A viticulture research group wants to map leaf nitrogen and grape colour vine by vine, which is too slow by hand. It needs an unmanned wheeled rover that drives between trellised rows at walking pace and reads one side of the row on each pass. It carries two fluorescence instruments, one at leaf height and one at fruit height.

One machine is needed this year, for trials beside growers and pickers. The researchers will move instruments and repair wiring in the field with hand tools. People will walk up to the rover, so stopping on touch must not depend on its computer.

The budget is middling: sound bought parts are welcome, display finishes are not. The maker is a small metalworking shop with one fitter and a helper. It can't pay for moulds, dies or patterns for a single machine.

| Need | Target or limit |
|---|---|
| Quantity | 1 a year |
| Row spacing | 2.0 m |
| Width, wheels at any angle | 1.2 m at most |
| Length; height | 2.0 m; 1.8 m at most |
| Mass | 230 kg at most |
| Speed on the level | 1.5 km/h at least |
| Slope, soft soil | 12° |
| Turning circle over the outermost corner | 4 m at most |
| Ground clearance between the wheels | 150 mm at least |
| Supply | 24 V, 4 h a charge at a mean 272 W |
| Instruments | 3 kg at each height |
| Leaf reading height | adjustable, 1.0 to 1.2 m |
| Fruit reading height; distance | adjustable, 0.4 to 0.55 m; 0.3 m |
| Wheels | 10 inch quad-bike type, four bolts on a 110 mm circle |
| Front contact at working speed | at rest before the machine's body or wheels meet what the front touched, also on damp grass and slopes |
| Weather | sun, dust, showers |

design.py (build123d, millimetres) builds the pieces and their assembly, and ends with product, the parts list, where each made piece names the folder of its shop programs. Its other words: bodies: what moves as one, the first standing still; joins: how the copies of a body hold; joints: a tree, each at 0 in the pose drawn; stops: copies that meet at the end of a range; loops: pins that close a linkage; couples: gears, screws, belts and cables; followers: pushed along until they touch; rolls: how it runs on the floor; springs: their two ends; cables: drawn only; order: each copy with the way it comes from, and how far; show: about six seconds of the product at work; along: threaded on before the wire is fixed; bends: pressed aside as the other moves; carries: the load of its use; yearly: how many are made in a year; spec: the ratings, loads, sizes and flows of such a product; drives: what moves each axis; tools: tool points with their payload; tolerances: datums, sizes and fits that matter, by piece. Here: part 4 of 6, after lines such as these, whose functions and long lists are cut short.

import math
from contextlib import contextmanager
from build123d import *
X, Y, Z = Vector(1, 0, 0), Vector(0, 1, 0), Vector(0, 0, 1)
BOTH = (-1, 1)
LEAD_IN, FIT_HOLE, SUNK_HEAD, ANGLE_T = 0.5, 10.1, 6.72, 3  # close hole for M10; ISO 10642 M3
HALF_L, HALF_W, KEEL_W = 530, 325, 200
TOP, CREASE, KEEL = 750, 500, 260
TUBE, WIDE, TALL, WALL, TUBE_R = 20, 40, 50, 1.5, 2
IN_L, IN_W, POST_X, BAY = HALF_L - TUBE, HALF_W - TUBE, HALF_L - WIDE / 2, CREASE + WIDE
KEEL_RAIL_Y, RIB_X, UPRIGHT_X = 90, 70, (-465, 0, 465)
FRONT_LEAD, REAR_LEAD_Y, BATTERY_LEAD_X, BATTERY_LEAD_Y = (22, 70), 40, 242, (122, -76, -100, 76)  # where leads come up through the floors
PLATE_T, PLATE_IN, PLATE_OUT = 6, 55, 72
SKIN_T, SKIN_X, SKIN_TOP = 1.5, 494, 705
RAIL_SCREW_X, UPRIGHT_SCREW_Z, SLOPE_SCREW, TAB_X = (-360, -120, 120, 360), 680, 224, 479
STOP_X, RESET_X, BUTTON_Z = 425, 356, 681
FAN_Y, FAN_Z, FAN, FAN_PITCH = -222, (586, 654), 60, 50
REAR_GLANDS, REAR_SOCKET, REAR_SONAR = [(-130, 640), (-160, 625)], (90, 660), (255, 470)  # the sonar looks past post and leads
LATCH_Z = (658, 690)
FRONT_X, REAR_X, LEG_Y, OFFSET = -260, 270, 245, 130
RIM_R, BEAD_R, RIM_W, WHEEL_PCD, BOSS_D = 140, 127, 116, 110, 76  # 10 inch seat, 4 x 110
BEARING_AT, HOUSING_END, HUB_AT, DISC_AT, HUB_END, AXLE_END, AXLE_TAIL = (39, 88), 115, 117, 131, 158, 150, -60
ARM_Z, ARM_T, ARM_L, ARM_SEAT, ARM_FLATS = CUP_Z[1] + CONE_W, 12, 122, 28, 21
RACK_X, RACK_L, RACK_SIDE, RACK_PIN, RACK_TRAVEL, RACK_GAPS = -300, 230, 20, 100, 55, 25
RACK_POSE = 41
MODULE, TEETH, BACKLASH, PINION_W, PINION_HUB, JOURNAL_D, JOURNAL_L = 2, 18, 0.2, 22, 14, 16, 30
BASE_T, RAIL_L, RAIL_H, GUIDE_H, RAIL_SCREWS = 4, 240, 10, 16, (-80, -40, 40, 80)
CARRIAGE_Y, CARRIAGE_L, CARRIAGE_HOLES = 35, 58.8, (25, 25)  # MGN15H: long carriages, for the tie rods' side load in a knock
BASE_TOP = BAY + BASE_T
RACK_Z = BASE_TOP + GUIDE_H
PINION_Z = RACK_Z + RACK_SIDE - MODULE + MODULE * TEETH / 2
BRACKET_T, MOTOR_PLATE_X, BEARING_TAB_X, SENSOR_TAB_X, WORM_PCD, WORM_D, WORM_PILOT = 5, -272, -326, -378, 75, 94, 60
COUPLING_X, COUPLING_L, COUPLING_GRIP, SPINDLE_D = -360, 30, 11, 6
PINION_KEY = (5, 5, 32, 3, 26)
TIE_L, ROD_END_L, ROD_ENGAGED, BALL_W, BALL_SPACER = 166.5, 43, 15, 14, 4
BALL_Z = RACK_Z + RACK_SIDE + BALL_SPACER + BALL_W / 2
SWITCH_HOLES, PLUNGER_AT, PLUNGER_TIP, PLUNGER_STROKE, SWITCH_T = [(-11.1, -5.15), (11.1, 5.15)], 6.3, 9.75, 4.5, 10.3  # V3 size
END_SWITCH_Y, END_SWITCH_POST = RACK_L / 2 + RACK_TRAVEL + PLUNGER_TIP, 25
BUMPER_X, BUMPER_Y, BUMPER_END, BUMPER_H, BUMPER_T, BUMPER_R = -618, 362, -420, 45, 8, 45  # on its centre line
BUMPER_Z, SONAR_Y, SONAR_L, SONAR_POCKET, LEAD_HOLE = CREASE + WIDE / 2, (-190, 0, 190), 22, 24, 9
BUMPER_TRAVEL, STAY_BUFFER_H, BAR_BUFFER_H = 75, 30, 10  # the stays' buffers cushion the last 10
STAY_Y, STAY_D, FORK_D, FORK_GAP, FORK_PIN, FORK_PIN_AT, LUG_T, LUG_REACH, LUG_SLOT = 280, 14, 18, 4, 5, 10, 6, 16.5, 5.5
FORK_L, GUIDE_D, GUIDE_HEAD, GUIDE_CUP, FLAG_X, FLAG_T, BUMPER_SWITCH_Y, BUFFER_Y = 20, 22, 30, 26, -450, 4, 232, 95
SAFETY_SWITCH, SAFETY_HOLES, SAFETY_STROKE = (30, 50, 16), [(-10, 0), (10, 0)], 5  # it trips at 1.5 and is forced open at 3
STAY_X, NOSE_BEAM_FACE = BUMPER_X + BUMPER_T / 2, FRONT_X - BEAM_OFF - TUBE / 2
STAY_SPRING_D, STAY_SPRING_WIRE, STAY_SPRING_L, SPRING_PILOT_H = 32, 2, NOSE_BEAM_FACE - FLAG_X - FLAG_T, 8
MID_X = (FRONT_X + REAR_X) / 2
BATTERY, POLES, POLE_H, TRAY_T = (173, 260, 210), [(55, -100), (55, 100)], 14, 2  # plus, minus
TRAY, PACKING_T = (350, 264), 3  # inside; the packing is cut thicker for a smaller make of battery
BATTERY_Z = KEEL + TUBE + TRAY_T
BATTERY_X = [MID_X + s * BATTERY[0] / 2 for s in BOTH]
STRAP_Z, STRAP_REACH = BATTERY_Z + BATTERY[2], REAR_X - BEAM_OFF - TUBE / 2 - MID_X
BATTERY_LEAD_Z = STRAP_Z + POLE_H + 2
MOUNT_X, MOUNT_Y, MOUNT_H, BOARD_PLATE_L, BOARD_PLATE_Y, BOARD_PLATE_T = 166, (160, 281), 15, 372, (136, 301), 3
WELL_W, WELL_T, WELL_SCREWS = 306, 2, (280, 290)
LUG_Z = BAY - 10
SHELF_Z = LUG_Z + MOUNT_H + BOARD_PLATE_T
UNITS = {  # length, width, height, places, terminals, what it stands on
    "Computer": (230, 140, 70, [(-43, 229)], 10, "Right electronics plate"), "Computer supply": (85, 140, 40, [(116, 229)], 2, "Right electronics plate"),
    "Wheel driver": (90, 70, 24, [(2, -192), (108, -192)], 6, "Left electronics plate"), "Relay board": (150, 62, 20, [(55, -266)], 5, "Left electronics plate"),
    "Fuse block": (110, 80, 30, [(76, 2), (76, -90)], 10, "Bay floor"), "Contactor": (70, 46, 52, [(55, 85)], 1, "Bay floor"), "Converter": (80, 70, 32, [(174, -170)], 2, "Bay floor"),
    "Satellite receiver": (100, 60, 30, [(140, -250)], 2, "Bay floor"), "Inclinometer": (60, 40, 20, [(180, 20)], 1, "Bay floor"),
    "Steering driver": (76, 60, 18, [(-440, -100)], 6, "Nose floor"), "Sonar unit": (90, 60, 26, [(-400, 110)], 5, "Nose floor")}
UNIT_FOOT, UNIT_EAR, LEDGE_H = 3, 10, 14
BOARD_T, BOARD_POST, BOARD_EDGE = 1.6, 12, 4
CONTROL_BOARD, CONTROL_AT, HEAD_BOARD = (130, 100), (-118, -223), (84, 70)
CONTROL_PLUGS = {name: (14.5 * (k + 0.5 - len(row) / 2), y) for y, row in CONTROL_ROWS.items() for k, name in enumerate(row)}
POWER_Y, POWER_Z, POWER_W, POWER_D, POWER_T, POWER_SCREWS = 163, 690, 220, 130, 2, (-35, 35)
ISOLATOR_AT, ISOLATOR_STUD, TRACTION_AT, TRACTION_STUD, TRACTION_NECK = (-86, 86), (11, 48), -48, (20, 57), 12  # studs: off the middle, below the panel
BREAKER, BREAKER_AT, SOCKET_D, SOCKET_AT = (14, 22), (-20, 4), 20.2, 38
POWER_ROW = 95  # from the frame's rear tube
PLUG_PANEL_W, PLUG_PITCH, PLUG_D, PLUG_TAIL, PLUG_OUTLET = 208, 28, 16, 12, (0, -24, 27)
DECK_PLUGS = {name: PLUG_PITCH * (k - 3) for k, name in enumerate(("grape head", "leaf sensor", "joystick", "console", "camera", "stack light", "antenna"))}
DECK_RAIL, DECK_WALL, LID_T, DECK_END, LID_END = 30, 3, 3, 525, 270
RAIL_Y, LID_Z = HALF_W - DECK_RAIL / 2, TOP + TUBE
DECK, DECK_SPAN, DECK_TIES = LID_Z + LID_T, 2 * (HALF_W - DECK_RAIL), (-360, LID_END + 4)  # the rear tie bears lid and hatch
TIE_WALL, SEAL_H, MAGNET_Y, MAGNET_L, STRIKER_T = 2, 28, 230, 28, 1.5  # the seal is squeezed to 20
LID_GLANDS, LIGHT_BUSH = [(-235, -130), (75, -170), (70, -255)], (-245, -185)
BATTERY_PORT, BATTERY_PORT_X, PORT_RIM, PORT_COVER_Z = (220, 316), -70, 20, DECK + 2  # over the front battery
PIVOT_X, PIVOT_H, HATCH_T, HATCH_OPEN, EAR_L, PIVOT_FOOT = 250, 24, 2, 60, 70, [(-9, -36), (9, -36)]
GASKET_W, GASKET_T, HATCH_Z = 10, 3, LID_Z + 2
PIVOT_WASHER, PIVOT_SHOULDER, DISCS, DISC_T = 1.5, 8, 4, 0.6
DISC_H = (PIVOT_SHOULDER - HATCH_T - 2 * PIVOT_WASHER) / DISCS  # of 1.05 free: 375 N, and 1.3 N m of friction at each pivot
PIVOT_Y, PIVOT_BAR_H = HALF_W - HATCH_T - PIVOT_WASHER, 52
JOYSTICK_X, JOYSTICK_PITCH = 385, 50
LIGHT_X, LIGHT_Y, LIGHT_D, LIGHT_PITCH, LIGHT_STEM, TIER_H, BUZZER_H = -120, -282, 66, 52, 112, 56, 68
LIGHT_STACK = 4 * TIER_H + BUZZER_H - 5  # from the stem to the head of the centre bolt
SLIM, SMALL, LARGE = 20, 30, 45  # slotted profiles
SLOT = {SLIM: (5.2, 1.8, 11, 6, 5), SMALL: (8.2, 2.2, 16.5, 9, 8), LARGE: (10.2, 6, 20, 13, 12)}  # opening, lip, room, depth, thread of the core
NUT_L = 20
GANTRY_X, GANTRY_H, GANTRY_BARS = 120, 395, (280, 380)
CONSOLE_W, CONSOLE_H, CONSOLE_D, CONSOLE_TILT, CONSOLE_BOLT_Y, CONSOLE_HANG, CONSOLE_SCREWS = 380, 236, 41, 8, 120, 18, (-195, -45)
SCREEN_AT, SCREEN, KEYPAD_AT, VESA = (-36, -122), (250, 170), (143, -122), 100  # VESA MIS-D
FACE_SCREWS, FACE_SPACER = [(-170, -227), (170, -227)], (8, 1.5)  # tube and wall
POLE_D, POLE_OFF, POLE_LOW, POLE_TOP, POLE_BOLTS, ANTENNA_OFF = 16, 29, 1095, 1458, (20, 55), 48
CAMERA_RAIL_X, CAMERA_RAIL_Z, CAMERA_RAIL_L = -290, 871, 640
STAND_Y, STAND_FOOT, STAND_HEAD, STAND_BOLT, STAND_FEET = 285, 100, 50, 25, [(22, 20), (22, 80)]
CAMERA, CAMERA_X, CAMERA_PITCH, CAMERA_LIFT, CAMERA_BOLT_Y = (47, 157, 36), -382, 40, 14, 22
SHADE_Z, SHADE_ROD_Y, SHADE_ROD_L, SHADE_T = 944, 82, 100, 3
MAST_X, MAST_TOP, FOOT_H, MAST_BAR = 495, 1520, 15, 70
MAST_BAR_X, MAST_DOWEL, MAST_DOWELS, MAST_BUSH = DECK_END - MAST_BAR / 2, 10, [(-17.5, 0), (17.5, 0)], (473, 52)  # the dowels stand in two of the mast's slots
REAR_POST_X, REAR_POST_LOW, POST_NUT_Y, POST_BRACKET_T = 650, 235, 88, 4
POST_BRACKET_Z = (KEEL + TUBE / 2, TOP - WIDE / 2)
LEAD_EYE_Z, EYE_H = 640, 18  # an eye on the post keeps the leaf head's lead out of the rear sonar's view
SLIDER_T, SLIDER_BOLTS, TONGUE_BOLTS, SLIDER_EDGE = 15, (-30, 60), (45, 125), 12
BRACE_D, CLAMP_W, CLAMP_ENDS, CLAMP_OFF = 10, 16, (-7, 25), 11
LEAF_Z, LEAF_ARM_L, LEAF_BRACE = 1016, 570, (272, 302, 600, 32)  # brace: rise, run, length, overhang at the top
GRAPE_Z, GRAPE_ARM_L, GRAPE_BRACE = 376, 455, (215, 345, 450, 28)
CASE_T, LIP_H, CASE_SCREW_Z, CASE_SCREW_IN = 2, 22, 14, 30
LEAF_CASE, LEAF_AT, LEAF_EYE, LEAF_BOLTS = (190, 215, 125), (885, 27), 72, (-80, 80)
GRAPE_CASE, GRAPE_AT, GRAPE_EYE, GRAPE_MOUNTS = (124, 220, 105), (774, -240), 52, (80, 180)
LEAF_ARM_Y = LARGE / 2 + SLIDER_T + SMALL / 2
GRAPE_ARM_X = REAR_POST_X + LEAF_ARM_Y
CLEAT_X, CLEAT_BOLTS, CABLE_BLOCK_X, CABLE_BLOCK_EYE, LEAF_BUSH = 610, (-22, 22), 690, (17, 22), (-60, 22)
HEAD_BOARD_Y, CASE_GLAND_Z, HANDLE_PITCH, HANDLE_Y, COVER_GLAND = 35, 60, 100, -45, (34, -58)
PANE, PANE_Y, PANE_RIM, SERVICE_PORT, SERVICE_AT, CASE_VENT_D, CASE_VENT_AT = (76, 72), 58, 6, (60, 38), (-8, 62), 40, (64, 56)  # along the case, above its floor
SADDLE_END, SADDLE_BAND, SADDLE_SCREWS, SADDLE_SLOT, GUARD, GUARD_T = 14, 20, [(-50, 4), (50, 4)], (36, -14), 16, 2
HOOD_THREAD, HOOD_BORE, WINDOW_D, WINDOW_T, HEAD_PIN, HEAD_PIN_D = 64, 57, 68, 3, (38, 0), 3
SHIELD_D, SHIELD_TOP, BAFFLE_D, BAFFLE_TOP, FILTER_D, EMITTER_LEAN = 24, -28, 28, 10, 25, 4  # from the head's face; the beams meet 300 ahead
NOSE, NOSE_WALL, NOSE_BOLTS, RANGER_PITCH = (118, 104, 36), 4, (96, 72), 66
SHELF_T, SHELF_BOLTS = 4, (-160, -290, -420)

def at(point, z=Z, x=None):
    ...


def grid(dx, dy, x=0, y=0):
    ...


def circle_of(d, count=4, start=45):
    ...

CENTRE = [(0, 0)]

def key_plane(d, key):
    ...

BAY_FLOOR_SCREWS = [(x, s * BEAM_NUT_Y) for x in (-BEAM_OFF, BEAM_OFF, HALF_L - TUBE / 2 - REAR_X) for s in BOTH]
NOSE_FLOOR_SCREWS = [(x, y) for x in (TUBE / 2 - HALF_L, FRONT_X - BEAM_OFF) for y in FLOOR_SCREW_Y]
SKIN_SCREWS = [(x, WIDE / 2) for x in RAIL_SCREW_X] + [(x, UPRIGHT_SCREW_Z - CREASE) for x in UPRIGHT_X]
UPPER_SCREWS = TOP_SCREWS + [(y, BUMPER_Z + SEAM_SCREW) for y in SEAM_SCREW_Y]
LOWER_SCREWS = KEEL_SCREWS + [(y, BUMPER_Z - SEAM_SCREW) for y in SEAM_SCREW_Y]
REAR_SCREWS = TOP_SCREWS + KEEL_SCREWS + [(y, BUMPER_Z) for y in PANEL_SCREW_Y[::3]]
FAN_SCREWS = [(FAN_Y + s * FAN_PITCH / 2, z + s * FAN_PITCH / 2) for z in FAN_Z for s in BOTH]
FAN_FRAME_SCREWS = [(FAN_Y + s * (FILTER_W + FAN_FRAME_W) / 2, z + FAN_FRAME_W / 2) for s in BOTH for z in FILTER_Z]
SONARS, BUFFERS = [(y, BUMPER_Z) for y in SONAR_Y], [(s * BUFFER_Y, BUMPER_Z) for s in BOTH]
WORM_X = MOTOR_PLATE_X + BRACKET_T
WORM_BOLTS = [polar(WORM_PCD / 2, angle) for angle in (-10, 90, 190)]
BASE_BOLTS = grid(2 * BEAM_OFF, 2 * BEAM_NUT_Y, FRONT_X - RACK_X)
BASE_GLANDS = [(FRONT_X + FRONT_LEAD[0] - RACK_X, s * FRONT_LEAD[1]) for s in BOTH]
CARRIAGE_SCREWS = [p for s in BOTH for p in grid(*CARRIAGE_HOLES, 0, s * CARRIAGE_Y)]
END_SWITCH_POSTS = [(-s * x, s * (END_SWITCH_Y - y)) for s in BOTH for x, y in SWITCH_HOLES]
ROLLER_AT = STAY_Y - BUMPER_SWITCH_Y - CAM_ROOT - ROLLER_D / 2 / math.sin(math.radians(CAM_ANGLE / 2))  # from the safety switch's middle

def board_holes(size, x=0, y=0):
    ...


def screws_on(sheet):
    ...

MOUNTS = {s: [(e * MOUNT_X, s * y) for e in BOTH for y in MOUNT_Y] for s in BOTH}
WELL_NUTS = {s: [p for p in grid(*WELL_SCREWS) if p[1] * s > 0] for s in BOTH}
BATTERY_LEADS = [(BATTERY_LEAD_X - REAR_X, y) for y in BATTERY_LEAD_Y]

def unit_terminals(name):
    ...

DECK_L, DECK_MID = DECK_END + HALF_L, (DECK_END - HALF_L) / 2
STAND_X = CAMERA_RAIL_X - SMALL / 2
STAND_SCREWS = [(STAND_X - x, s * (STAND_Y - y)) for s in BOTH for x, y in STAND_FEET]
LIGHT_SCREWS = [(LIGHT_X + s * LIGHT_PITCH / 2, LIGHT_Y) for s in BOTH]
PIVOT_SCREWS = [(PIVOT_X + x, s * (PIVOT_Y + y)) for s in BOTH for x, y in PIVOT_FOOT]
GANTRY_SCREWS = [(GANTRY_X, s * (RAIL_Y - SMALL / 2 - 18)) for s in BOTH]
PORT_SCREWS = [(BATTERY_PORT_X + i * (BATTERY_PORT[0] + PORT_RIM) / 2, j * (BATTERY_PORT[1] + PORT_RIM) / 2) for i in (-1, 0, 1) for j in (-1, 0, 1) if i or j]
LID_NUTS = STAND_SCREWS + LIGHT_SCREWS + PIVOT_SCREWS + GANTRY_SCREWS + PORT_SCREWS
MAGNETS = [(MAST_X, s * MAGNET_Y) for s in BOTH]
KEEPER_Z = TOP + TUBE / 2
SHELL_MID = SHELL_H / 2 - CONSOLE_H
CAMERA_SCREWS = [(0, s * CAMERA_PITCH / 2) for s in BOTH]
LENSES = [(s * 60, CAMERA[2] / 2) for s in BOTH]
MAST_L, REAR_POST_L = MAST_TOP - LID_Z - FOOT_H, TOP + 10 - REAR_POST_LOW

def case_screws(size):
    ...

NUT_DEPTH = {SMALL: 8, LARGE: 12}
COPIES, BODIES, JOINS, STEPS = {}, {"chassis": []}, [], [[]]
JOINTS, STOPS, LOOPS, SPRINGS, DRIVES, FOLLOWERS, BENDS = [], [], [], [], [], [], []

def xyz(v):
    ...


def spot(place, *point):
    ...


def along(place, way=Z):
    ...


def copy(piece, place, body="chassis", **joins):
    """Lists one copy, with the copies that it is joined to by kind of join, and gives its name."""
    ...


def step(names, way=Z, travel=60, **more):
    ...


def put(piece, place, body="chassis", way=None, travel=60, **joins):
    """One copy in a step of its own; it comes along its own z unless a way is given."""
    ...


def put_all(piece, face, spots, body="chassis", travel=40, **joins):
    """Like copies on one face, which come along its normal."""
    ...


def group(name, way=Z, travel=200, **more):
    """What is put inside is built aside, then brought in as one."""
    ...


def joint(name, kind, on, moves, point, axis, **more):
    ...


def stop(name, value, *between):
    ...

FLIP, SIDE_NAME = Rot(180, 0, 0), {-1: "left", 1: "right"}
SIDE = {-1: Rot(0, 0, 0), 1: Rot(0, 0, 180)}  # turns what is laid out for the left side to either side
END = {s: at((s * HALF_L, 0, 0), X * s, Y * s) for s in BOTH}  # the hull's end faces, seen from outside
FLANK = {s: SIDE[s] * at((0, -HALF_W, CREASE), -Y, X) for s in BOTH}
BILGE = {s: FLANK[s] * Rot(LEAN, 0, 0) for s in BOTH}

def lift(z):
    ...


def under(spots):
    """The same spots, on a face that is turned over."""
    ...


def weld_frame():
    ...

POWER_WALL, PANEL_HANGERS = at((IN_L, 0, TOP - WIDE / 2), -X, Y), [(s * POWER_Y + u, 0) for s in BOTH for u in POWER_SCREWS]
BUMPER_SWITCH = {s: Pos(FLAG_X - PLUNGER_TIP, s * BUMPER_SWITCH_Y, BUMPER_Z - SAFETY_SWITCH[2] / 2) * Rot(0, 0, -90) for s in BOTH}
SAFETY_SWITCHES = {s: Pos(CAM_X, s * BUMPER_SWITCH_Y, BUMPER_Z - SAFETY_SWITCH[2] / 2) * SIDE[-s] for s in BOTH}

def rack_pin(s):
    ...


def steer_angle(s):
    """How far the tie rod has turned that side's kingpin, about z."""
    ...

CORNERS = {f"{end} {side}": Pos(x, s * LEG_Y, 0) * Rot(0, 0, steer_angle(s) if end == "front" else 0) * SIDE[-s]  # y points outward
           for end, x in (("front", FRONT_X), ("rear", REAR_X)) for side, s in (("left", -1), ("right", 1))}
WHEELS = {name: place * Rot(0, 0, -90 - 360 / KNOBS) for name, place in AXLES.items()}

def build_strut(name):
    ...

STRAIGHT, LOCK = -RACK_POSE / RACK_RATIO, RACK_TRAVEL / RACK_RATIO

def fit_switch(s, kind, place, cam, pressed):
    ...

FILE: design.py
def build_steering():
    base, upright = Pos(RACK_X, 0, BAY), lambda x: at((x, 0, PINION_Z), X, Y)
    rail = lambda y: at((RACK_X, y, RACK_Z), -Z, Y)
    worm = at((WORM_X, 0, PINION_Z), -X, -Y)
    pinion = upright(RACK_X) * Rot(0, 0, -90 - STRAIGHT)
    shaft = pinion * lift(WORM_X - RACK_X) * FLIP
    with group("steering gear", travel=260):
        plate_copy = put("Steering base", base)
        put("Steering motor plate", upright(MOTOR_PLATE_X), way=Z, weld=plate_copy)
        tab = put("Bearing tab", upright(BEARING_TAB_X), way=Z, weld=plate_copy)
        put("Sensor tab", upright(SENSOR_TAB_X), way=Z, weld=plate_copy)
        stops = [put("Rack stop", at((RACK_X - s * PLATE_T / 2, s * (RAIL_L / 2 + RACK_TRAVEL), BASE_TOP), X * s, Y * s), way=Z, weld=plate_copy) for s in BOTH]
        step([copy("Standoff M3x25", base * Pos(*p), press=plate_copy) for p in END_SWITCH_POSTS], -Z)
        for p in BASE_GLANDS:
            through_panel("Gland", "Gland nut", base * Pos(*p) * FLIP, BASE_T)
        put("Pinion bush", upright(BEARING_TAB_X + BRACKET_T), travel=20, press=tab)
        with group("rack", travel=120):
            rack = put("Rack", at((RACK_X, RACK_POSE, RACK_Z), Z, Y), "rack")
            slide = step([copy("Guide rail", rail(RACK_POSE), "rack"), *[copy("Guide carriage", rail(s * CARRIAGE_Y)) for s in BOTH]], -Z)[0]
            screws = [copy("Cap screw M3x12", rail(RACK_POSE) * Pos(x, 0, RAIL_H - 4.5), "rack") for x in RAIL_SCREWS]
            step(screws[2:], -Z)
            step(screws[:2], -Z, aside={f"Guide carriage-{k}": [0, RAIL_L / 3, 0] for k in (1, 2)})
        put_all("Sunk screw M3x8", base * FLIP, CARRIAGE_SCREWS)
        with group("steering drive", X, 90):
            motor = step([copy("Steering motor", worm), copy("Steering shaft", shaft, "pinion")])
            put("Pinion key", shaft * key_plane(JOURNAL_D, PINION_KEY).location, "pinion", travel=10, press=motor[1])
            gear = put("Pinion", pinion, "pinion", -X, 80)
            put("Set screw M5x6", pinion * at((0, -JOURNAL_D / 2 - 6, (PINION_W + PINION_HUB) / 2), -Y), "pinion", travel=15)
        put_all("Cap screw M6x16", worm * lift(BRACKET_T), WORM_BOLTS, travel=18)
        coupling = step([copy("Beam coupling", upright(COUPLING_X), "pinion", clamp=motor[1])], path=[[-COUPLING_GRIP - 1, 0, 0], [0, 0, 60]])
        put("Potentiometer nut", upright(SENSOR_TAB_X + BRACKET_T), way=Z)
        step([copy("Potentiometer", upright(SENSOR_TAB_X)), copy("Potentiometer shaft", upright(SENSOR_TAB_X), "pinion", clamp=coupling)], -X)
        for s in BOTH:
            fit_switch(s, "end", base * Pos(0, s * END_SWITCH_Y, END_SWITCH_POST) * SIDE[s], rack, pressed=False)
        put_all("Cap screw M3x16", base * lift(END_SWITCH_POST + SWITCH_T), END_SWITCH_POSTS)
    put_all("Cap screw M6x16", base * lift(BASE_T), BASE_BOLTS, travel=20)
    joint("steering", "hinge", "chassis", "pinion", pinion.position, X, range=[STRAIGHT - LOCK, STRAIGHT + LOCK])
    joint("rack", "slide", "chassis", "rack", (RACK_X, 0, RACK_Z), Y, range=[s * RACK_TRAVEL - RACK_POSE for s in BOTH])
    DRIVES.append({"joint": "steering", "by": motor, "rated": 15, "peak": 30, "speed": 120, "brake": True})  # no brake: the worm locks itself
    for s, side, lug in zip(BOTH, ("left", "right"), stops):
        stop("rack", s * RACK_TRAVEL - RACK_POSE, slide, lug)
        strut, body = f"front {side} strut", f"{side} tie rod"
        arm = Pos(FRONT_X, s * LEG_Y, ARM_Z) * Rot(0, 0, 180 + steer_angle(s))
        inner, outer = rack_pin(s), (arm * Pos(ARM_L, 0, BALL_Z - ARM_Z)).position
        run = (outer - inner).normalized()
        put("Rod spacer", Pos(inner) * lift(-BALL_W / 2 - BALL_SPACER), "rack")
        with group(body, travel=60):
            put("Tie rod", at((inner + outer) / 2, run), body)
            for centre, way, holder in ((inner, -run, "rack"), (outer, run, strut)):
                eye = at(centre, way, Z.cross(way))
                put("Thin nut M10", eye * lift(-ROD_END_L - 5), body)
                step([copy("Rod end", eye, body), copy("Rod end ball", Pos(centre), holder)], way)
        put("Rod spacer", Pos(inner) * lift(BALL_W / 2), "rack")
        put("Cap screw M10x40", Pos(inner) * lift(BALL_W / 2 + BALL_SPACER), "rack")
        put("Rod spacer", Pos(outer) * lift(BALL_W / 2), strut)
        put("Steering arm", arm, strut)
        put("Washer M20", arm * lift(ARM_T), strut)
        put("Lock nut M20", arm * lift(ARM_T + 3), strut)
        put("Cap screw M10x50", arm * Pos(ARM_L, 0, ARM_T), strut, travel=52)
        put("Rod spacer", Pos(outer) * lift(-BALL_W / 2) * FLIP, strut, travel=25)
        put("Lock nut M10", Pos(outer) * lift(-BALL_W / 2 - BALL_SPACER) * FLIP, strut, travel=20)
        joint(body, "hinge", "rack", body, inner, Z)  # both ends are balls that work in one plane
        LOOPS.append({"between": [body, strut], "at": xyz(outer), "axis": xyz(Z)})


def fit_board(piece, size, face, carrier, body="chassis"):
    """A board on four standoffs that are pressed in from under the face."""
    step([copy("Standoff M3x12", face * Pos(*p), body, press=carrier) for p in board_holes(size)], -Z, 20)
    put(piece, face * lift(BOARD_POST), body)
    put_all("Cap screw M3x6", face * lift(BOARD_POST + BOARD_T), board_holes(size), body)


BATTERIES = [Pos(x, 0, BATTERY_Z) * SIDE[s] for x, s in zip(BATTERY_X, BOTH)]
SHELF = Pos(MID_X, 0, SHELF_Z)
PLUGS, POWER = (Pos(IN_L, s * POWER_Y, POWER_Z) * Rot(0, 0, -90) for s in BOTH)
SOCKETS = {name: PLUGS * Pos(u, -POWER_ROW, POWER_T) for name, u in DECK_PLUGS.items()} | {"leaf head": END[1] * Pos(*REAR_SOCKET, SKIN_T)}


def unit_place(name, which=0):
    *_, places, _, sheet = UNITS[name]
    return {"Bay floor": Pos(REAR_X, 0, BAY + SKIN_T), "Nose floor": lift(CREASE)}.get(sheet, SHELF) * Pos(*places[which])


def fit_sheet(piece, underside, more_nuts=()):
    sheet = put(piece, underside)
    put_all("Clinch nut M4", underside * FLIP, under([*screws_on(piece), *more_nuts]), press=sheet)
    return sheet


def fit_units(piece, top):
    for name, unit in UNITS.items():
        if unit[5] == piece:
            put_all(name, top, unit[3])
    put_all("Button screw M4x10", top * lift(UNIT_FOOT), screws_on(piece))


def build_electrics():
    for way, side in ((X, TRAY[0]), (-X, TRAY[0]), (Y, TRAY[1]), (-Y, TRAY[1])):
        put("Battery packing", at(Vector(MID_X, 0, BATTERY_Z + 13) - way * side / 2, way, Z.cross(way)), travel=20, glue="Battery tray-1")
    put_all("Lead bush", at((MID_X + STRAP_REACH, 0, BATTERY_LEAD_Z), -X, Y), [(y, 0) for y in BATTERY_LEAD_Y], snap="Battery beam-1")
    put_all("Open grommet", END[-1] * lift(WALL / 2 - TUBE) * FLIP, under(SONARS), snap="Front crease tube-1")
    for e in BOTH:
        fit_switch(e, "bumper", BUMPER_SWITCH[e], f"Switch flag-{1 + (e > 0)}", pressed=True)
        put_all("Cap screw M3x16", BUMPER_SWITCH[e] * lift(SWITCH_T), SWITCH_HOLES)
    floor = Pos(REAR_X, 0, BAY)
    with group("bay floor", path=[[0, 0, 30], [-25, 0, 0], [0, 0, 210]]):
        fit_grommets(floor, CENTRE + BATTERY_LEADS, SKIN_T, fit_sheet("Bay floor", floor))
        for s in BOTH:
            through_panel("Gland", "Gland nut", floor * Pos(0, s * REAR_LEAD_Y) * FLIP, SKIN_T)
        fit_units("Bay floor", floor * lift(SKIN_T))
    put_all("Button screw M6x12", floor * lift(SKIN_T), BAY_FLOOR_SCREWS[:-2])
    step([copy("Button screw M6x12", floor * Pos(*p, SKIN_T)) for p in BAY_FLOOR_SCREWS[-2:]], path=[[0, 0, 60], [-30, 0, 0], [0, 0, 180]])
    for s, side in SIDE_NAME.items():
        piece = f"{side.title()} electronics plate"
        put_all("Rubber mount", Pos(MID_X, 0, LUG_Z), MOUNTS[s])
        put_all("Lock nut M6", Pos(MID_X, 0, LUG_Z - BASE_T) * FLIP, under(MOUNTS[s]), travel=20)
        with group(f"{side} electronics", path=[[0, 0, 30], [0, -s * 30, 0], [0, 0, 200]]):
            sheet = fit_sheet(piece, SHELF * lift(-BOARD_PLATE_T), WELL_NUTS[s])
            put("Bay seal", Pos(MID_X, 0, LUG_Z) * SIDE[-s], way=-Z, glue=sheet)
            if side == "left":
                fit_board("Control board", CONTROL_BOARD, SHELF * Pos(*CONTROL_AT, -BOARD_PLATE_T), sheet)
            fit_units(piece, SHELF)
        put_all("Button screw M6x10", SHELF, MOUNTS[s])
    row = POWER * Pos(0, -POWER_ROW, POWER_T)
    with group("power panel", -X, 60):
        panel = put("Power panel", POWER)
        for piece, nut, places in (("Battery isolator", "Button nut", ISOLATOR_AT), ("Traction breaker", "Breaker nut", [TRACTION_AT])):
            step([copy(piece, row * Pos(u, 0, -POWER_T)) for u in places], -Z)
            put_all(nut, row, [(u, 0) for u in places], travel=50)
        put_all("Breaker", row, [(u, 0) for u in BREAKER_AT], travel=50, snap=panel)
        through_panel("Charging socket", "Socket nut", row * Pos(SOCKET_AT, 0), POWER_T)
    with group("plug panel", -X, 60):
        put("Plug panel", PLUGS)
        for name in DECK_PLUGS:
            through_panel("Antenna socket" if name == "antenna" else "Deck socket", "Deck socket nut", SOCKETS[name], POWER_T)
    put_all("Button screw M5x12", POWER_WALL * lift(POWER_T), PANEL_HANGERS)


def fit_batteries():
    """They go in after the wiring, by the way that the lid's port leaves open: the rear one first, slid back along the tray."""
    step([copy("Battery", BATTERIES[1])], path=[[-BATTERY[0], 0, 0], [0, 0, 520]])
    put("Battery", BATTERIES[0], travel=520)
    put("Battery strap", Pos(MID_X, 0, STRAP_Z))
    for e in BOTH:
        put("Cap screw M6x16", at((MID_X + e * (STRAP_REACH - 3), 0, BUMPER_Z), X * -e))
    for place in BATTERIES:
        for piece, pole, thick in zip(("Terminal fuse", "Ring lug"), POLES, (2, 1)):
            seat = place * Pos(*pole, BATTERY[2] + POLE_H)
            put(piece, Pos(seat.position) if piece == "Ring lug" else seat)
            put("Button screw M6x10", seat * lift(thick))
    with group("well cover", travel=60):
        cover = put("Well cover", SHELF)
        step([copy("Well seal", Pos(MID_X, 0, LUG_Z) * SIDE[s], glue=cover) for s in BOTH], -Z)
    put_all("Thumb screw", SHELF * lift(WELL_T), grid(*WELL_SCREWS))


def through_panel(piece, nut, face, thick, body="chassis", also=()):
    step([copy(name, face, body) for name in (piece, *also)], along(face))
    put(nut, face * lift(-thick) * FLIP, body, travel=50)


def fit_grommets(underside, spots, thick, sheet, body="chassis"):
    put_all("Grommet", underside * lift(thick / 2), spots, body, snap=sheet)


def build_skins():
    with group("nose floor", path=[[0, 0, -1], [-230, 0, 0]]):
        fit_sheet("Nose floor", lift(CREASE - SKIN_T))
    put_all("Button screw M5x12", lift(CREASE - SKIN_T) * FLIP, NOSE_FLOOR_SCREWS)
    fit_units("Nose floor", lift(CREASE))
    for s, name in zip(BOTH, ("Left", "Right")):
        face = FLANK[s] * Pos(0, BUTTON_Z - CREASE, SKIN_T)
        with group(f"{name.lower()} skin", Y * s, 260):
            put(f"{name} skin", FLANK[s])
            for e in BOTH:
                through_panel("Stop button", "Button nut", face * Pos(e * STOP_X, 0), SKIN_T, also=["Stop mushroom"])
            if name == "Left":
                through_panel("Reset switch", "Button nut", face * Pos(RESET_X, 0), SKIN_T)
        put_all("White screw", FLANK[s] * lift(SKIN_T), SKIN_SCREWS)
        put_all("White screw", BILGE[s] * lift(SKIN_T), [(-s * x, -SLOPE_SCREW) for x in (-TAB_X, RIB_X, TAB_X)])
    for name, screws in (("Upper front panel", UPPER_SCREWS), ("Lower front panel", LOWER_SCREWS)):
        put(name, END[-1])
        put_all("Green screw", END[-1] * lift(SKIN_T), screws)
    face = END[1] * lift(SKIN_T)
    with group("rear panel", X, 80):
        put_all("Clinch nut M4", END[1] * FLIP, under(FAN_FRAME_SCREWS), press=put("Rear panel", END[1]))
        put_all("Fan", END[1] * FLIP, under([(FAN_Y, z) for z in FAN_Z]))
        put("Fan filter", face)
        put_all("Button screw M4x16", face * lift(4), FAN_SCREWS)
        put("Fan frame", face)
        put_all("Button screw M4x8", face * lift(ANGLE_T), FAN_FRAME_SCREWS)
        through_panel("Sonar", "Sonar nut", face * Pos(*REAR_SONAR), SKIN_T)
        for p in REAR_GLANDS:
            through_panel("Gland", "Gland nut", face * Pos(*p), SKIN_T)
        through_panel("Deck socket", "Deck socket nut", SOCKETS["leaf head"], SKIN_T)
    put_all("Green screw", face, REAR_SCREWS)
    for name, socket in SOCKETS.items():
        put("Antenna plug" if name == "antenna" else "Deck plug", socket, travel=20)

def fit_safety_switch(s, stay):
    name, place = f"{SIDE_NAME[s]} safety switch", SAFETY_SWITCHES[s]
    roller = step([copy("Safety switch", place), copy("Roller plunger", place, name)], path=[[0, -s * 20, 0], [0, 0, 260]])[1]
    put_all("Cap screw M4x20", place * lift(SAFETY_SWITCH[2]), SAFETY_HOLES)
    joint(name, "slide", "chassis", name, spot(place, 0, ROLLER_AT, SAFETY_SWITCH[2] / 2), Y * s, range=[-SAFETY_STROKE, 0.5])
    FOLLOWERS.append({"joint": name, "between": [roller, stay], "toward": 1})


def build_bumper():
    line = lambda x, s=0: at((x, s * STAY_Y, BUMPER_Z), X, Y * (-s or 1))  # on a stay, x points inboard
    front = line(STAY_X - BUMPER_T) * FLIP
    pins, stays, guides, buffers = {s: Vector(STAY_X + FORK_PIN_AT, s * STAY_Y, BUMPER_Z) for s in BOTH}, {}, {}, {}
    past_button = {s: [[0, 0, 50], [0, -s * 130, 0], [0, 0, 220]] for s in BOTH}
    for s in BOTH:
        beam = line(NOSE_BEAM_FACE, s) * FLIP
        step([copy("Spring pilot", beam)], path=[[-85, 0, 0], *past_button[s]])
        buffers[s] = step([copy("Stay buffer", beam * lift(SPRING_PILOT_H))], path=[[-85, 0, 0], *past_button[s]])[0]
        guides[s] = put("Stay guide", line(-HALF_L, s), way=-X, travel=100)
        put("Guide nut", line(-IN_L, s), travel=70)
    pads = put_all("Bumper buffer", END[-1] * lift(SKIN_T), BUFFERS)  # they bear the bar's middle at the end of its stroke
    with group("bumper", -X, 220):
        bar = put("Bumper", Pos(BUMPER_X, 0, BUMPER_Z), "bumper")
        for s, lug in zip(BOTH, ("Pivot lug", "Slotted lug")):
            put(lug, Pos(STAY_X, s * STAY_Y, BUMPER_Z - LUG_T / 2), "bumper", X, weld=bar)
        for y in SONAR_Y:
            through_panel("Sonar", "Sonar nut", front * Pos(y, 0), BUMPER_T, "bumper")
        for s, side in SIDE_NAME.items():
            stays[s] = put("Bumper stay", line(STAY_X, s), f"{side} stay")
            put("Fork pin", Pos(pins[s]) * lift(-FORK_D / 2), f"{side} stay", press=stays[s])
    BENDS.extend([pad, bar] for pad in pads)
    for s in BOTH:
        body, seat = f"{SIDE_NAME[s]} stay", line(FLAG_X + FLAG_T, s)
        fit_safety_switch(s, stays[s])
        flag = put("Switch flag", line(FLAG_X, s), body, travel=10)
        pilot = put("Spring pilot", seat, body, Z, 260)
        screw = step([copy("Button screw M6x20", seat * lift(SPRING_PILOT_H / 2), body)], path=[[26, 0, 0], *past_button[s]])[0]
        spring = put("Stay spring", seat, body, Y * -s, 40)  # squeezed in between pilot and buffer
        SPRINGS.append({"copy": spring, "from": [body, spot(seat, 0, 0, 0)], "to": ["chassis", spot(seat, 0, 0, STAY_SPRING_L)]})
        BENDS.extend([buffers[s], end] for end in (pilot, screw, flag))
        joint(body, "slide", "chassis", body, (-HALF_L, s * STAY_Y, BUMPER_Z), X, range=[0, BUMPER_TRAVEL])
        stop(body, 0, flag, guides[s])
        stop(body, BUMPER_TRAVEL, stays[s], guides[s])
    joint("bumper", "hinge", "left stay", "bumper", pins[-1], Z)
    LOOPS.append({"between": ["bumper", "right stay"], "at": xyz(pins[1]), "axis": xyz(Z), "type": "slot", "along": xyz(Y)})


def slot_nuts(face, places, body="chassis", piece="Slot nut 8 M6", end=1, travel=650):
    """Nuts slid in from one end of a slot that runs along the face's x."""
    return step([copy(piece, face * Pos(u, 0), body) for u in places], along(face, X * end), travel)


def cap_ends(piece, length, body="chassis"):
    for end in (FLIP, lift(length)):
        put("Small end cap", COPIES[piece][0] * end, body, travel=20, press=f"{piece}-1")


CONSOLE = at((GANTRY_X + SMALL / 2, 0, DECK + GANTRY_BARS[0] - CONSOLE_HANG), X, Y) * Rot(-CONSOLE_TILT, 0, 0)
POLE = Pos(GANTRY_X + POLE_OFF, -RAIL_Y, POLE_LOW)


def build_gantry():
    half, inner, lip, pair = SMALL / 2, RAIL_Y - SMALL / 2, SLOT[SMALL][1], (-CONSOLE_BOLT_Y, CONSOLE_BOLT_Y)
    low, high = (DECK + z for z in GANTRY_BARS)
    back, top = at((GANTRY_X + half, 0, low), X, Y), at((GANTRY_X, 0, low + half), Z, Y)
    with group("gantry"):
        put("Gantry bar", at((GANTRY_X, -inner, low), Y, X))
        slot_nuts(back, pair)
        slot_nuts(top, pair)
        with group("console", X):
            hanger, spots = put("Console back", CONSOLE), [(v, 0) for v in CONSOLE_SCREWS]
            sides = [CONSOLE * at((s * CONSOLE_W / 2, 0, 17), X * s, Y) for s in BOTH]
            for side in sides:
                put_all("Clinch nut M4", side * lift(-SKIN_T - ANGLE_T) * FLIP, spots, press=hanger)
            put_all("Clinch nut M4", CONSOLE * FLIP, under(FACE_SCREWS), press=hanger)
            step([copy(name, CONSOLE * Pos(*SCREEN_AT, ANGLE_T)) for name in ("Display", "Display glass")], along(CONSOLE))
            put_all("Button screw M4x8", CONSOLE * FLIP, under(grid(VESA, VESA, *SCREEN_AT)))
            put_all("Console spacer", CONSOLE * lift(ANGLE_T), FACE_SCREWS)
            shell = put("Console shell", CONSOLE * Pos(0, SHELL_MID, CONSOLE_D) * Rot(0, 180, 0), way=along(CONSOLE))
            for side in sides:
                put_all("Button screw M4x8", side, spots)
            put_all("Button screw M4x45", CONSOLE * lift(CONSOLE_D), FACE_SCREWS, travel=50)
            put("Keypad", CONSOLE * Pos(*KEYPAD_AT, CONSOLE_D), glue=shell)  # self-adhesive
        put_all("Button screw M6x10", back * lift(ANGLE_T), [(y, 0) for y in pair])
        put("Visor", Pos(top.position))
        put_all("Button screw M6x10", top * lift(SHADE_T), [(y, 0) for y in pair])
        for s in BOTH:
            put("Button screw M8x20", at((GANTRY_X, s * (inner + lip), low), Y * s))  # its head slides into the post's slot; the key goes through the post
            elbow = at((GANTRY_X, s * inner, low - half), X * s, Y * -s)
            put("Slot connector", elbow, way=Y * s)
            put("Gantry post", Pos(GANTRY_X, s * RAIL_Y, DECK), way=-Z, travel=200)
            put("Set screw M6x8", elbow * at((-1, 18, 0), X), travel=14)
            put("Set screw M6x8", elbow * at((18, -1, 0), Y), travel=14)
            slot_nuts(at((GANTRY_X, s * inner, high - half), Y * -s, Z), [-18], travel=80)
        with group("top bar", travel=60):
            put("Gantry bar", at((GANTRY_X, -inner, high), Y, X))
            slot_nuts(at((GANTRY_X, 0, high - half), -Z, Y), (18 - inner, inner - 18))
            for s in BOTH:
                put("Button screw M8x20", at((GANTRY_X, s * (inner + lip), high), Y * s))
        for s in BOTH:
            corner = at((GANTRY_X, s * inner, high - half), X * s, Y * -s)
            put("Corner bracket", corner)
            put("Button screw M6x12", corner * at((4, 18, 0), X), travel=30)
            put("Button screw M6x12", corner * at((18, 4, 0), Y), travel=30)
            foot = at((GANTRY_X, s * inner, DECK), X * -s, Y * -s)
            slot_nuts(at(foot.position, Y * -s, Z), [18], end=-1, travel=40)
            put("Corner bracket", foot)
            put("Button screw M6x12", foot * at((4, 18, 0), X), travel=30)
        slot_nuts(at((GANTRY_X + half, -RAIL_Y, POLE_LOW), X, Z), POLE_BOLTS, travel=100)
        for k, s in enumerate(BOTH, 1):
            put("Small end cap", Pos(GANTRY_X, s * RAIL_Y, DECK + GANTRY_H), press=f"Gantry post-{k}")
        put("Pole saddle", POLE, way=X)
        put("Antenna pole", POLE, travel=90)
        put_all("Button screw M6x35", POLE * at((13, 0, 0), X, Z), [(z, 0) for z in POLE_BOLTS])
        tip = POLE * lift(POLE_TOP - POLE_LOW)
        with group("antenna"):
            put("Antenna plate", tip)
            put("Antenna", tip * Pos(ANTENNA_OFF, 0, 3))
            put("Button screw M6x12", tip * Pos(ANTENNA_OFF, 0) * FLIP)
        put("Button screw M6x12", tip * lift(3))
    put_all("Cap screw M8x20", Pos(GANTRY_X, 0, LID_Z - DECK_WALL) * FLIP, [(0, -RAIL_Y), (0, RAIL_Y)])
    put_all("Button screw M5x10", lift(DECK + 4), GANTRY_SCREWS)


CAMERA_Z = CAMERA_RAIL_Z - SMALL / 2 + CAMERA_LIFT


def build_camera():
    half, rods = SMALL / 2, [(-SHADE_ROD_Y, 0), (SHADE_ROD_Y, 0)]
    front, top, bottom = (at(Vector(CAMERA_RAIL_X, 0, CAMERA_RAIL_Z) + way * half, way, Y) for way in (-X, Z, -Z))
    stand_y, camera = (STAND_BOLT - STAND_Y, STAND_Y - STAND_BOLT), Pos(CAMERA_X, 0, CAMERA_Z)
    for s, name in zip(BOTH, ("Left", "Right")):
        put(f"{name} camera stand", Pos(STAND_X, s * STAND_Y, DECK))
    put_all("Button screw M5x10", lift(DECK + 3), STAND_SCREWS)
    with group("camera rail"):
        put("Camera rail", at((CAMERA_RAIL_X, -CAMERA_RAIL_L / 2, CAMERA_RAIL_Z), Y, X))
        slot_nuts(front, stand_y)
        slot_nuts(bottom, (-CAMERA_BOLT_Y, CAMERA_BOLT_Y))
        slot_nuts(top, (-SHADE_ROD_Y, SHADE_ROD_Y), piece="Slot nut 8 M8")
        cap_ends("Camera rail", CAMERA_RAIL_L)
        put("Camera plate", camera * lift(-CAMERA_LIFT - 4), way=-Z)
        put_all("Button screw M6x12", bottom * lift(4), [(s * CAMERA_BOLT_Y, 0) for s in BOTH])
        put("Camera block", camera * lift(-CAMERA_LIFT))
        step([copy("Stereo camera", camera), *[copy("Camera lens", camera * at((4 - CAMERA[0] / 2, y, z), -X)) for y, z in LENSES]])
        put_all("Button screw M4x25", camera * lift(-CAMERA_LIFT - 4) * FLIP, CAMERA_SCREWS)
        put_all("Shade rod", top * lift(SHADE_ROD_L - NUT_DEPTH[SMALL]), rods)
        shade = top * lift(SHADE_Z - CAMERA_RAIL_Z - half)
        put_all("Nut M8", top, rods, travel=110)
        put_all("Nut M8", shade * lift(-6.8), rods, travel=60)
        put("Sun shade", Pos(shade.position))
        put_all("Nut M8", shade * lift(SHADE_T), rods)
    put_all("Button screw M6x10", front * lift(3), [(y, 0) for y in stand_y])


def build_deck():
    mid = TOP + TUBE / 2
    with group("deck"):
        left = put("Left deck rail", Pos(DECK_MID, -RAIL_Y, mid))
        ties = [put("Deck tie", at((x, 0, mid), Z, Y), weld=left) for x in DECK_TIES]
        bar = put("Mast bar", at((MAST_BAR_X, 0, mid), Z, Y), weld=left)
        right = put("Right deck rail", Pos(DECK_MID, RAIL_Y, mid), way=Y, weld=ties + [bar])
        lid = put("Lid", lift(LID_Z), weld=[left, right, *ties])  # stitch welds from below
        put_all("Clinch nut M5", lift(LID_Z) * FLIP, under(LID_NUTS), press=lid)
        put("Deck seal", at((1 - HALF_L, 0, LID_Z - SEAL_H / 2), X, Y), way=-Z, glue=lid)
        for s, rail in zip(BOTH, (left, right)):
            side, ends = at((0, s * HALF_W, KEEPER_Z), Y * s, X), [(-POST_X, 0), (POST_X, 0)]
            put_all("Rivet nut M6", side, ends, crimp=rail)
            put_all("Latch keeper", side, ends)
            put("Pivot bracket", Pos(PIVOT_X, s * PIVOT_Y, DECK) * SIDE[-s])
        put_all("Button screw M5x10", lift(DECK + 3), PIVOT_SCREWS)
        for p in LID_GLANDS:
            through_panel("Gland", "Gland nut", Pos(*p, DECK), LID_T)
        fit_grommets(lift(LID_Z), [LIGHT_BUSH], LID_T, lid)
        with group("battery cover", travel=60):
            put("Battery cover gasket", lift(DECK), way=-Z, glue=put("Battery cover", lift(PORT_COVER_Z)))
        put_all("White screw", lift(PORT_COVER_Z + HATCH_T), PORT_SCREWS)
        light = Pos(LIGHT_X, LIGHT_Y, DECK)
        put("Light stem", light)
        put_all("Button screw M5x12", lift(DECK + 5), LIGHT_SCREWS)
        tiers = [f"{colour} light" for colour in ("Blue", "Green", "Amber", "Red")] + ["Light buzzer"]
        step([copy(name, light * lift(LIGHT_STEM + k * TIER_H)) for k, name in enumerate(tiers)])
        put("Light bolt", light * lift(LIGHT_STEM + LIGHT_STACK), travel=LIGHT_STACK + 20)
        build_camera()
        build_gantry()
        magnets = put_all("Hatch magnet", lift(HATCH_Z - STRIKER_T), MAGNETS)  # they draw the hatch onto its soft gasket
        put_all("Thin nut M12", lift(TOP) * FLIP, MAGNETS)
        put("Lead bush", Pos(*MAST_BUSH, LID_Z), snap=bar)
        put("Hatch gasket", lift(LID_Z), glue=[left, right, ties[1], bar])
        with group("hatch"):
            hatch = put("Hatch", Pos(PIVOT_X, 0, HATCH_Z), "hatch")
            strikers = put_all("Magnet striker", lift(HATCH_Z) * FLIP, under(MAGNETS), "hatch", glue=hatch)
            step([copy(name, Pos(JOYSTICK_X, 0, HATCH_Z + HATCH_T), "hatch") for name in ("Joystick base", "Joystick lever")])
            put_all("Button screw M4x10", Pos(JOYSTICK_X, 0, HATCH_Z) * FLIP, [(0, s * JOYSTICK_PITCH / 2) for s in BOTH], "hatch")
        put("Pivot bar", at((PIVOT_X, ANGLE_T - PIVOT_Y, DECK + PIVOT_BAR_H), Y, X), way=Z)
        for s in BOTH:
            put("Button screw M5x12", at((PIVOT_X, s * PIVOT_Y, DECK + PIVOT_BAR_H), Y * s))
            pivot = at((PIVOT_X, s * PIVOT_Y, DECK + PIVOT_H), Y * s)
            brake = put("Friction washer", pivot, way=X)
            put("Friction washer", pivot * lift(PIVOT_WASHER + HATCH_T))
            for k in range(DISCS):  # in series, the last one's inner edge under the head
                seat = pivot * lift(PIVOT_SHOULDER - (DISCS - k) * DISC_H)
                put("Disc spring", seat if k % 2 else seat * lift(DISC_H) * FLIP, way=Y * s)
            put("Pivot screw", pivot)
            put("Lock nut M6", pivot * lift(-ANGLE_T) * FLIP, travel=20)
        put_all("Mast dowel", Pos(MAST_X, 0, TOP), MAST_DOWELS, press=bar)
        put("Mast foot", Pos(MAST_X, 0, LID_Z))
        put("Mast", Pos(MAST_X, 0, LID_Z + FOOT_H))
        put("Cap screw M12x60", Pos(MAST_X, 0, TOP) * FLIP, travel=70)
    for s in BOTH:
        for e in BOTH:
            latch = at((e * POST_X, s * HALF_W, 0), Y * s, X * -s)
            step([copy("Latch base", latch), copy("Latch lever", latch)], path=[[0, 0, 8], [0, s * 40, 0]])
            put_all("Blind rivet", latch * lift(WALL), [(0, z) for z in LATCH_Z])
    joint("hatch", "hinge", "chassis", "hatch", (PIVOT_X, 0, DECK + PIVOT_H), -Y, range=[0, HATCH_OPEN], holds_by=[brake, hatch])
    stop("hatch", 0, strikers[0], magnets[0])
    stop("hatch", HATCH_OPEN, hatch, lid)


def build_carrier(name, face, brace):
    """Carriage, arm and brace on an upright. The face is the arm's side: x along the arm, y up, z toward the upright.
    Gives the carriage plate, the nuts in the upright's slot from the lowest, and how far they reach above the arm."""
    body, (rise, run, _, overhang) = f"{name.lower()} carrier", brace
    slot, slant = face * at((0, 0, SLIDER_T), -Z, Y), Vector(run, -rise).normalized()
    upper, outer = rise - CLAMP_OFF / slant.X, run - CLAMP_OFF / slant.Y
    nuts = slot_nuts(slot, [0], body, "Strip nut") + slot_nuts(slot, [upper], body, "Slot nut 10 M6")
    with group(f"{name.lower()} arm", -along(face)):
        put(f"{name} arm", face * at((-SMALL / 2, 0, -SMALL / 2), X, Y), body)
        slot_nuts(face, (*TONGUE_BOLTS, outer), body)
        carriage = put("Carriage plate", face, body)
        put_all("Cap screw M6x22", face * lift(SLIDER_T), [(u, 0) for u in TONGUE_BOLTS], body)
    put_all("Cap screw M6x25", face * FLIP, [(0, -v) for v in SLIDER_BOLTS], body)
    clamps = [face * at((0, upper, SLIDER_T), -Z, -slant), face * at((outer, 0, 0), Z, -slant)]
    for clamp, bolt in zip(clamps, ("Cap screw M6x25", "Cap screw M6x22")):
        put("Rod clamp", clamp, body)
        put(bolt, clamp * lift(SLIDER_T), body)
    put(f"{name} brace", face * at(Vector(0, rise, SLIDER_T / 2) - slant * overhang, slant), body, -along(face, slant), 620)
    for clamp in clamps:
        put("Set screw M6x10", clamp * at((0, CLAMP_OFF + BRACE_D / 2 + 10, SLIDER_T / 2), Y), body)
    return carriage, nuts, upper + NUT_L / 2


def fit_optics(name, eye, body):
    face = eye * lift(-(CASE_T if name == "Leaf" else NOSE_WALL))
    head = put("Optical head", face, body, Y, 70)
    mouth = put(f"{name} hood", eye, body)
    baffle = put("Light baffle", face, body, travel=110, glue=head)
    put("Sensor window", eye * lift(3), body, travel=80, glue=[mouth, baffle])  # in black sealant
    put("Detector filter", face * lift(BAFFLE_TOP - WINDOW_T), body, travel=80, glue=baffle)


def case_side(floor, size, s):
    return floor * at((s * size[0] / 2, 0, 0), X * s, Y * s)


def fit_tray(name, floor, size, body):
    tray = put(f"{name} sensor tray", floor, body)
    for s in BOTH:
        put_all("Clinch nut M4", case_side(floor, size, s) * lift(-2 * CASE_T) * FLIP, under(case_screws(size)), body, press=tray)
        put(f"{name} case seal", floor * at((0, s * (size[1] / 2 - CASE_T), 0), Y * -s, X * s), body, Z, 140, glue=tray)
    return tray


def close_sensor(name, floor, size, body):
    through_panel("Gland", "Gland nut", floor * at((0, size[1] / 2, CASE_GLAND_Z), Y), CASE_T, body)
    with group(f"{name.lower()} cover"):
        cover = put(f"{name} sensor cover", floor * lift(size[2]) * FLIP, body)
        if name == "Grape":
            roof = floor * lift(size[2] + SKIN_T)
            put_all("Clinch nut M4", floor * lift(size[2] - CASE_T) * FLIP, under(SADDLE_SCREWS), body, press=cover)
            put("Handle saddle", roof * FLIP, body, Z, 120)
            put_all("Button screw M4x8", roof, SADDLE_SCREWS, body)
            through_panel("Gland", "Gland nut", roof * Pos(*COVER_GLAND), CASE_T + SKIN_T, body)
            put("Handle", roof * Pos(0, HANDLE_Y), body)
            put_all("Button screw M4x10", floor * Pos(0, HANDLE_Y, size[2] - CASE_T) * FLIP, [(0, s * HANDLE_PITCH / 2) for s in BOTH], body)
            for piece in ("Pane frame", "Cover pane"):
                put(piece, floor * Pos(0, PANE_Y, size[2]), body, glue=cover)
            rear = case_side(floor, size, 1)
            put("Service cover", rear * Pos(*SERVICE_AT), body, snap=cover)
            through_panel("Case vent", "Vent nut", rear * Pos(*CASE_VENT_AT), CASE_T, body)
    for s in BOTH:
        step([copy("Button screw M4x8", case_side(floor, size, s) * Pos(*p), body) for p in case_screws(size)], path=[[s * 12, 0, 0], [0, -400, 0]])


LEAF_FLOOR = Pos(*LEAF_AT, LEAF_Z + SMALL / 2)
GRAPE_FLOOR = Pos(*GRAPE_AT, GRAPE_Z + SMALL / 2 + SHELF_T + MOUNT_H)
LEAF_FACE = LEAF_FLOOR * at((0, -LEAF_CASE[1] / 2, LEAF_EYE), -Y, X)
GRAPE_FACE = GRAPE_FLOOR * at((0, -GRAPE_CASE[1] / 2 - NOSE[2], GRAPE_EYE), -Y, X)


def build_leaf_sensor():
    body = "leaf carrier"
    carriage, nuts, reach = build_carrier("Leaf", at((MAST_X, LARGE / 2 + SLIDER_T, LEAF_Z), -Y, X), LEAF_BRACE)
    cap = put("End cap", Pos(MAST_X, 0, MAST_TOP), press="Mast-1")
    slot = Pos(LEAF_AT[0], LEAF_ARM_Y, LEAF_Z + SMALL / 2)
    for name, x, bolts in (("Cable cleat", CLEAT_X, CLEAT_BOLTS), ("Cable block", CABLE_BLOCK_X, [0])):
        slot_nuts(seat := slot * Pos(x - LEAF_AT[0], 0), bolts, body)
        put(name, seat, body)
        put_all("Button screw M6x25", seat * lift(18), [(u, 0) for u in bolts], body)
    slot_nuts(slot, LEAF_BOLTS, body, travel=300)
    cap_ends("Leaf arm", LEAF_ARM_L, body)
    with group("leaf sensor"):
        tray = fit_tray("Leaf", LEAF_FLOOR, LEAF_CASE, body)
        fit_board("Head board", HEAD_BOARD, LEAF_FLOOR * Pos(0, HEAD_BOARD_Y), tray, body)
        fit_optics("Leaf", LEAF_FACE, body)
        fit_grommets(LEAF_FLOOR * at((LEAF_BUSH[0], LEAF_CASE[1] / 2 - CASE_T, LEAF_BUSH[1]), Y), CENTRE, CASE_T, tray, body)
    put_all("Button screw M6x10", slot * lift(CASE_T), [(x, 0) for x in LEAF_BOLTS], body)
    close_sensor("Leaf", LEAF_FLOOR, LEAF_CASE, body)
    ends = [LID_Z + FOOT_H - LEAF_Z - SLIDER_BOLTS[0] + SLIDER_EDGE, MAST_TOP - LEAF_Z - reach]
    joint("leaf height", "slide", "chassis", body, (MAST_X, 0, LEAF_Z), Z, range=ends, holds_by=[nuts[0], "Mast-1"])
    stop("leaf height", ends[0], carriage, "Mast foot-1")
    stop("leaf height", ends[1], nuts[-1], cap)


def build_grape_sensor():
    body, post_top = "grape carrier", REAR_POST_LOW + REAR_POST_L
    for s in BOTH:
        for z in POST_BRACKET_Z:
            with group(f"{SIDE_NAME[s]} post bracket at {z:g}", X):
                place, t = at((HALF_L + SKIN_T, s * LARGE / 2, z), X, Z * s), POST_BRACKET_T
                put("Post gusset", place * at((-t / 2, -t, t), X, Z), weld=put("Post bracket", place))
    put_all("Cap screw M6x16", END[1] * lift(SKIN_T + POST_BRACKET_T), [(s * POST_NUT_Y, z) for s in BOTH for z in POST_BRACKET_Z])
    sides, bolts = [at((REAR_POST_X, s * LARGE / 2, 0), Y * s, Z) for s in BOTH], [z + k * 15 for z in POST_BRACKET_Z for k in BOTH]
    with group("rear post", X):
        post = put("Rear post", Pos(REAR_POST_X, 0, REAR_POST_LOW))
        low_cap = put("End cap", Pos(REAR_POST_X, 0, REAR_POST_LOW) * FLIP, press=post)
        for side, places in zip(sides, (bolts, sorted([*bolts, LEAD_EYE_Z]))):
            slot_nuts(side, places, piece="Slot nut 10 M6")
        put("Lead eye", sides[1] * Pos(LEAD_EYE_Z, 0))
    for side in sides:
        put_all("Button screw M6x16", side * lift(POST_BRACKET_T), [(z, 0) for z in bolts])
    _, nuts, reach = build_carrier("Grape", at((REAR_POST_X + LARGE / 2 + SLIDER_T, 0, GRAPE_Z), -X, -Y), GRAPE_BRACE)
    top_cap = put("End cap", Pos(REAR_POST_X, 0, post_top), press=post)
    shelf = Pos(GRAPE_ARM_X, 0, GRAPE_Z + SMALL / 2)
    slot_nuts(shelf * Rot(0, 0, 90), SHELF_BOLTS, body, end=-1, travel=320)
    cap_ends("Grape arm", GRAPE_ARM_L, body)
    put("Sensor shelf", shelf, body)
    put("Button screw M6x12", shelf * Pos(0, SHELF_BOLTS[0], SHELF_T), body)
    put_all("Rubber mount", GRAPE_FLOOR * lift(-MOUNT_H), grid(*GRAPE_MOUNTS), body)
    put_all("Lock nut M6", GRAPE_FLOOR * lift(-MOUNT_H - SHELF_T) * FLIP, grid(*GRAPE_MOUNTS), body)
    with group("grape sensor"):
        tray = fit_tray("Grape", GRAPE_FLOOR, GRAPE_CASE, body)
        put_all("Clinch nut M4", GRAPE_FACE * lift(-NOSE[2] - CASE_T) * FLIP, grid(*NOSE_BOLTS), body, press=tray)
        fit_board("Head board", HEAD_BOARD, GRAPE_FLOOR * Pos(0, HEAD_BOARD_Y), tray, body)
    put_all("Button screw M6x10", GRAPE_FLOOR * lift(CASE_T), grid(*GRAPE_MOUNTS), body)
    put("Sensor nose", GRAPE_FACE, body)
    put_all("Button screw M4x40", GRAPE_FACE, grid(*NOSE_BOLTS), body, 50)
    fit_optics("Grape", GRAPE_FACE, body)
    roof = GRAPE_FACE * at((0, NOSE[1] / 2, -NOSE[2] / 2), Y, X)
    put("Berry camera", roof, body)
    put_all("Tapping screw", roof * lift(2.5), [(s * RANGER_PITCH / 2, 0) for s in BOTH], body)
    close_sensor("Grape", GRAPE_FLOOR, GRAPE_CASE, body)
    for z, turn in ((0, Rot(0, 180, 0) * Rot(0, 0, 90)), (GRAPE_CASE[2], Rot(0, 0, 0))):
        put("Corner guard", GRAPE_FLOOR * Pos(GRAPE_CASE[0] / 2, GRAPE_CASE[1] / 2, z) * turn, body, X, glue="Grape sensor cover-1")
    put("Leaf guard", shelf * lift(SHELF_T), body, -Y, 220)
    put_all("Button screw M6x14", shelf * lift(SHELF_T + ANGLE_T), [(0, y) for y in SHELF_BOLTS[1:]], body)
    ends = [REAR_POST_LOW - GRAPE_Z - SLIDER_BOLTS[0] + NUT_L / 2, post_top - GRAPE_Z - reach]
    joint("grape height", "slide", "chassis", body, (REAR_POST_X, 0, GRAPE_Z), Z, range=ends, holds_by=[nuts[0], post])
    stop("grape height", ends[0], nuts[0], low_cap)
    stop("grape height", ends[1], nuts[-1], top_cap)


def fit_wheels():
    for name, place in WHEELS.items():
        body, middle = f"{name} wheel", place * lift(OFFSET)
        step([copy("Rim", middle, body), copy("Tyre", middle, body)], along(place), 150)
        put_all("Hex bolt M10x16", place * lift(DISC_AT + 3), circle_of(WHEEL_PCD), body)


weld_frame()
for corner_name in CORNERS:
    build_strut(corner_name)
build_steering()
build_electrics()
build_skins()
build_bumper()
fit_batteries()
build_deck()
build_leaf_sensor()
build_grape_sensor()
fit_wheels()


CABLES, CABLE_BEND, DECK_LEAD_Z = [], 3.2, POWER_Z + POWER_T + PLUG_OUTLET[2]
FRONT_LEFT, REAR_LEFT, REAR_RIGHT = (-215, -200), (235, -205), (235, 205)  # the looms' corners, clear of the way out for the batteries
BERRY_LEAD = 5  # both leads of the berry camera; their M16 glands close on 4.5 to 10


def cable(d, colour, *runs):
    """Each run is a line of points with rounded corners, led by its body's name if that isn't the chassis. Between runs the cable hangs free."""
    through = []
    for run in runs:
        body, *points = run if isinstance(run[0], str) else ("chassis", *run)
        points = [Vector(p) for p in points]
        ways = [(b - a).normalized() for a, b in zip(points, points[1:])]
        marks = [(points[0], ways[0])]
        for corner, a, b in zip(points[1:], ways, ways[1:]):
            back = CABLE_BEND * d * math.tan(math.radians(a.get_angle(b) / 2))
            marks += [(corner - a * back, a), (corner + b * back, b)]
        through += [[body, xyz(p), xyz(way)] for p, way in [*marks, (points[-1], ways[-1])]]
    CABLES.append({"d": d, "finish": f"{colour} plastic", "through": through})


def level(z, *points):
    return [(*tuple(p)[:2], z) for p in points]


def across(start, end, z, *corners):
    """Plumb from one terminal to the height z, level to the other, and plumb onto it."""
    return [start, *level(z, start, *corners, end), end]


def terminal(name, k=0, which=0):
    return spot(unit_place(name, which), *unit_terminals(name)[k], LEDGE_H)


def service_way(k):
    return terminal("Fuse block", k)


def instrument_way(k):
    return terminal("Fuse block", k, 1)

def top_stud(name, x=0):
    return spot(unit_place(name), x, 6, UNITS[name][2] + 10)


def panel_stud(u, s, size=(5, 38)):
    """The front or rear terminal of a switch or breaker in the power panel."""
    return spot(POWER, u, s * size[0] - POWER_ROW, -size[1])


def plug(name):
    return spot(SHELF * Pos(*CONTROL_AT, BOARD_POST + BOARD_T - BOARD_PLATE_T), *CONTROL_PLUGS[name])


def onto(end, z, *corners):
    return [*level(z, *corners, end), end]


def plugged(name, lead_in=40):
    """The last two points of a lead that ends in one of the deck's plugs."""
    return [spot(SOCKETS[name] * Pos(*PLUG_OUTLET), 0, -reach, 0) for reach in (lead_in, 0)]


def socket_tail(name):
    return spot(SOCKETS[name], 0, 0, -PLUG_TAIL)
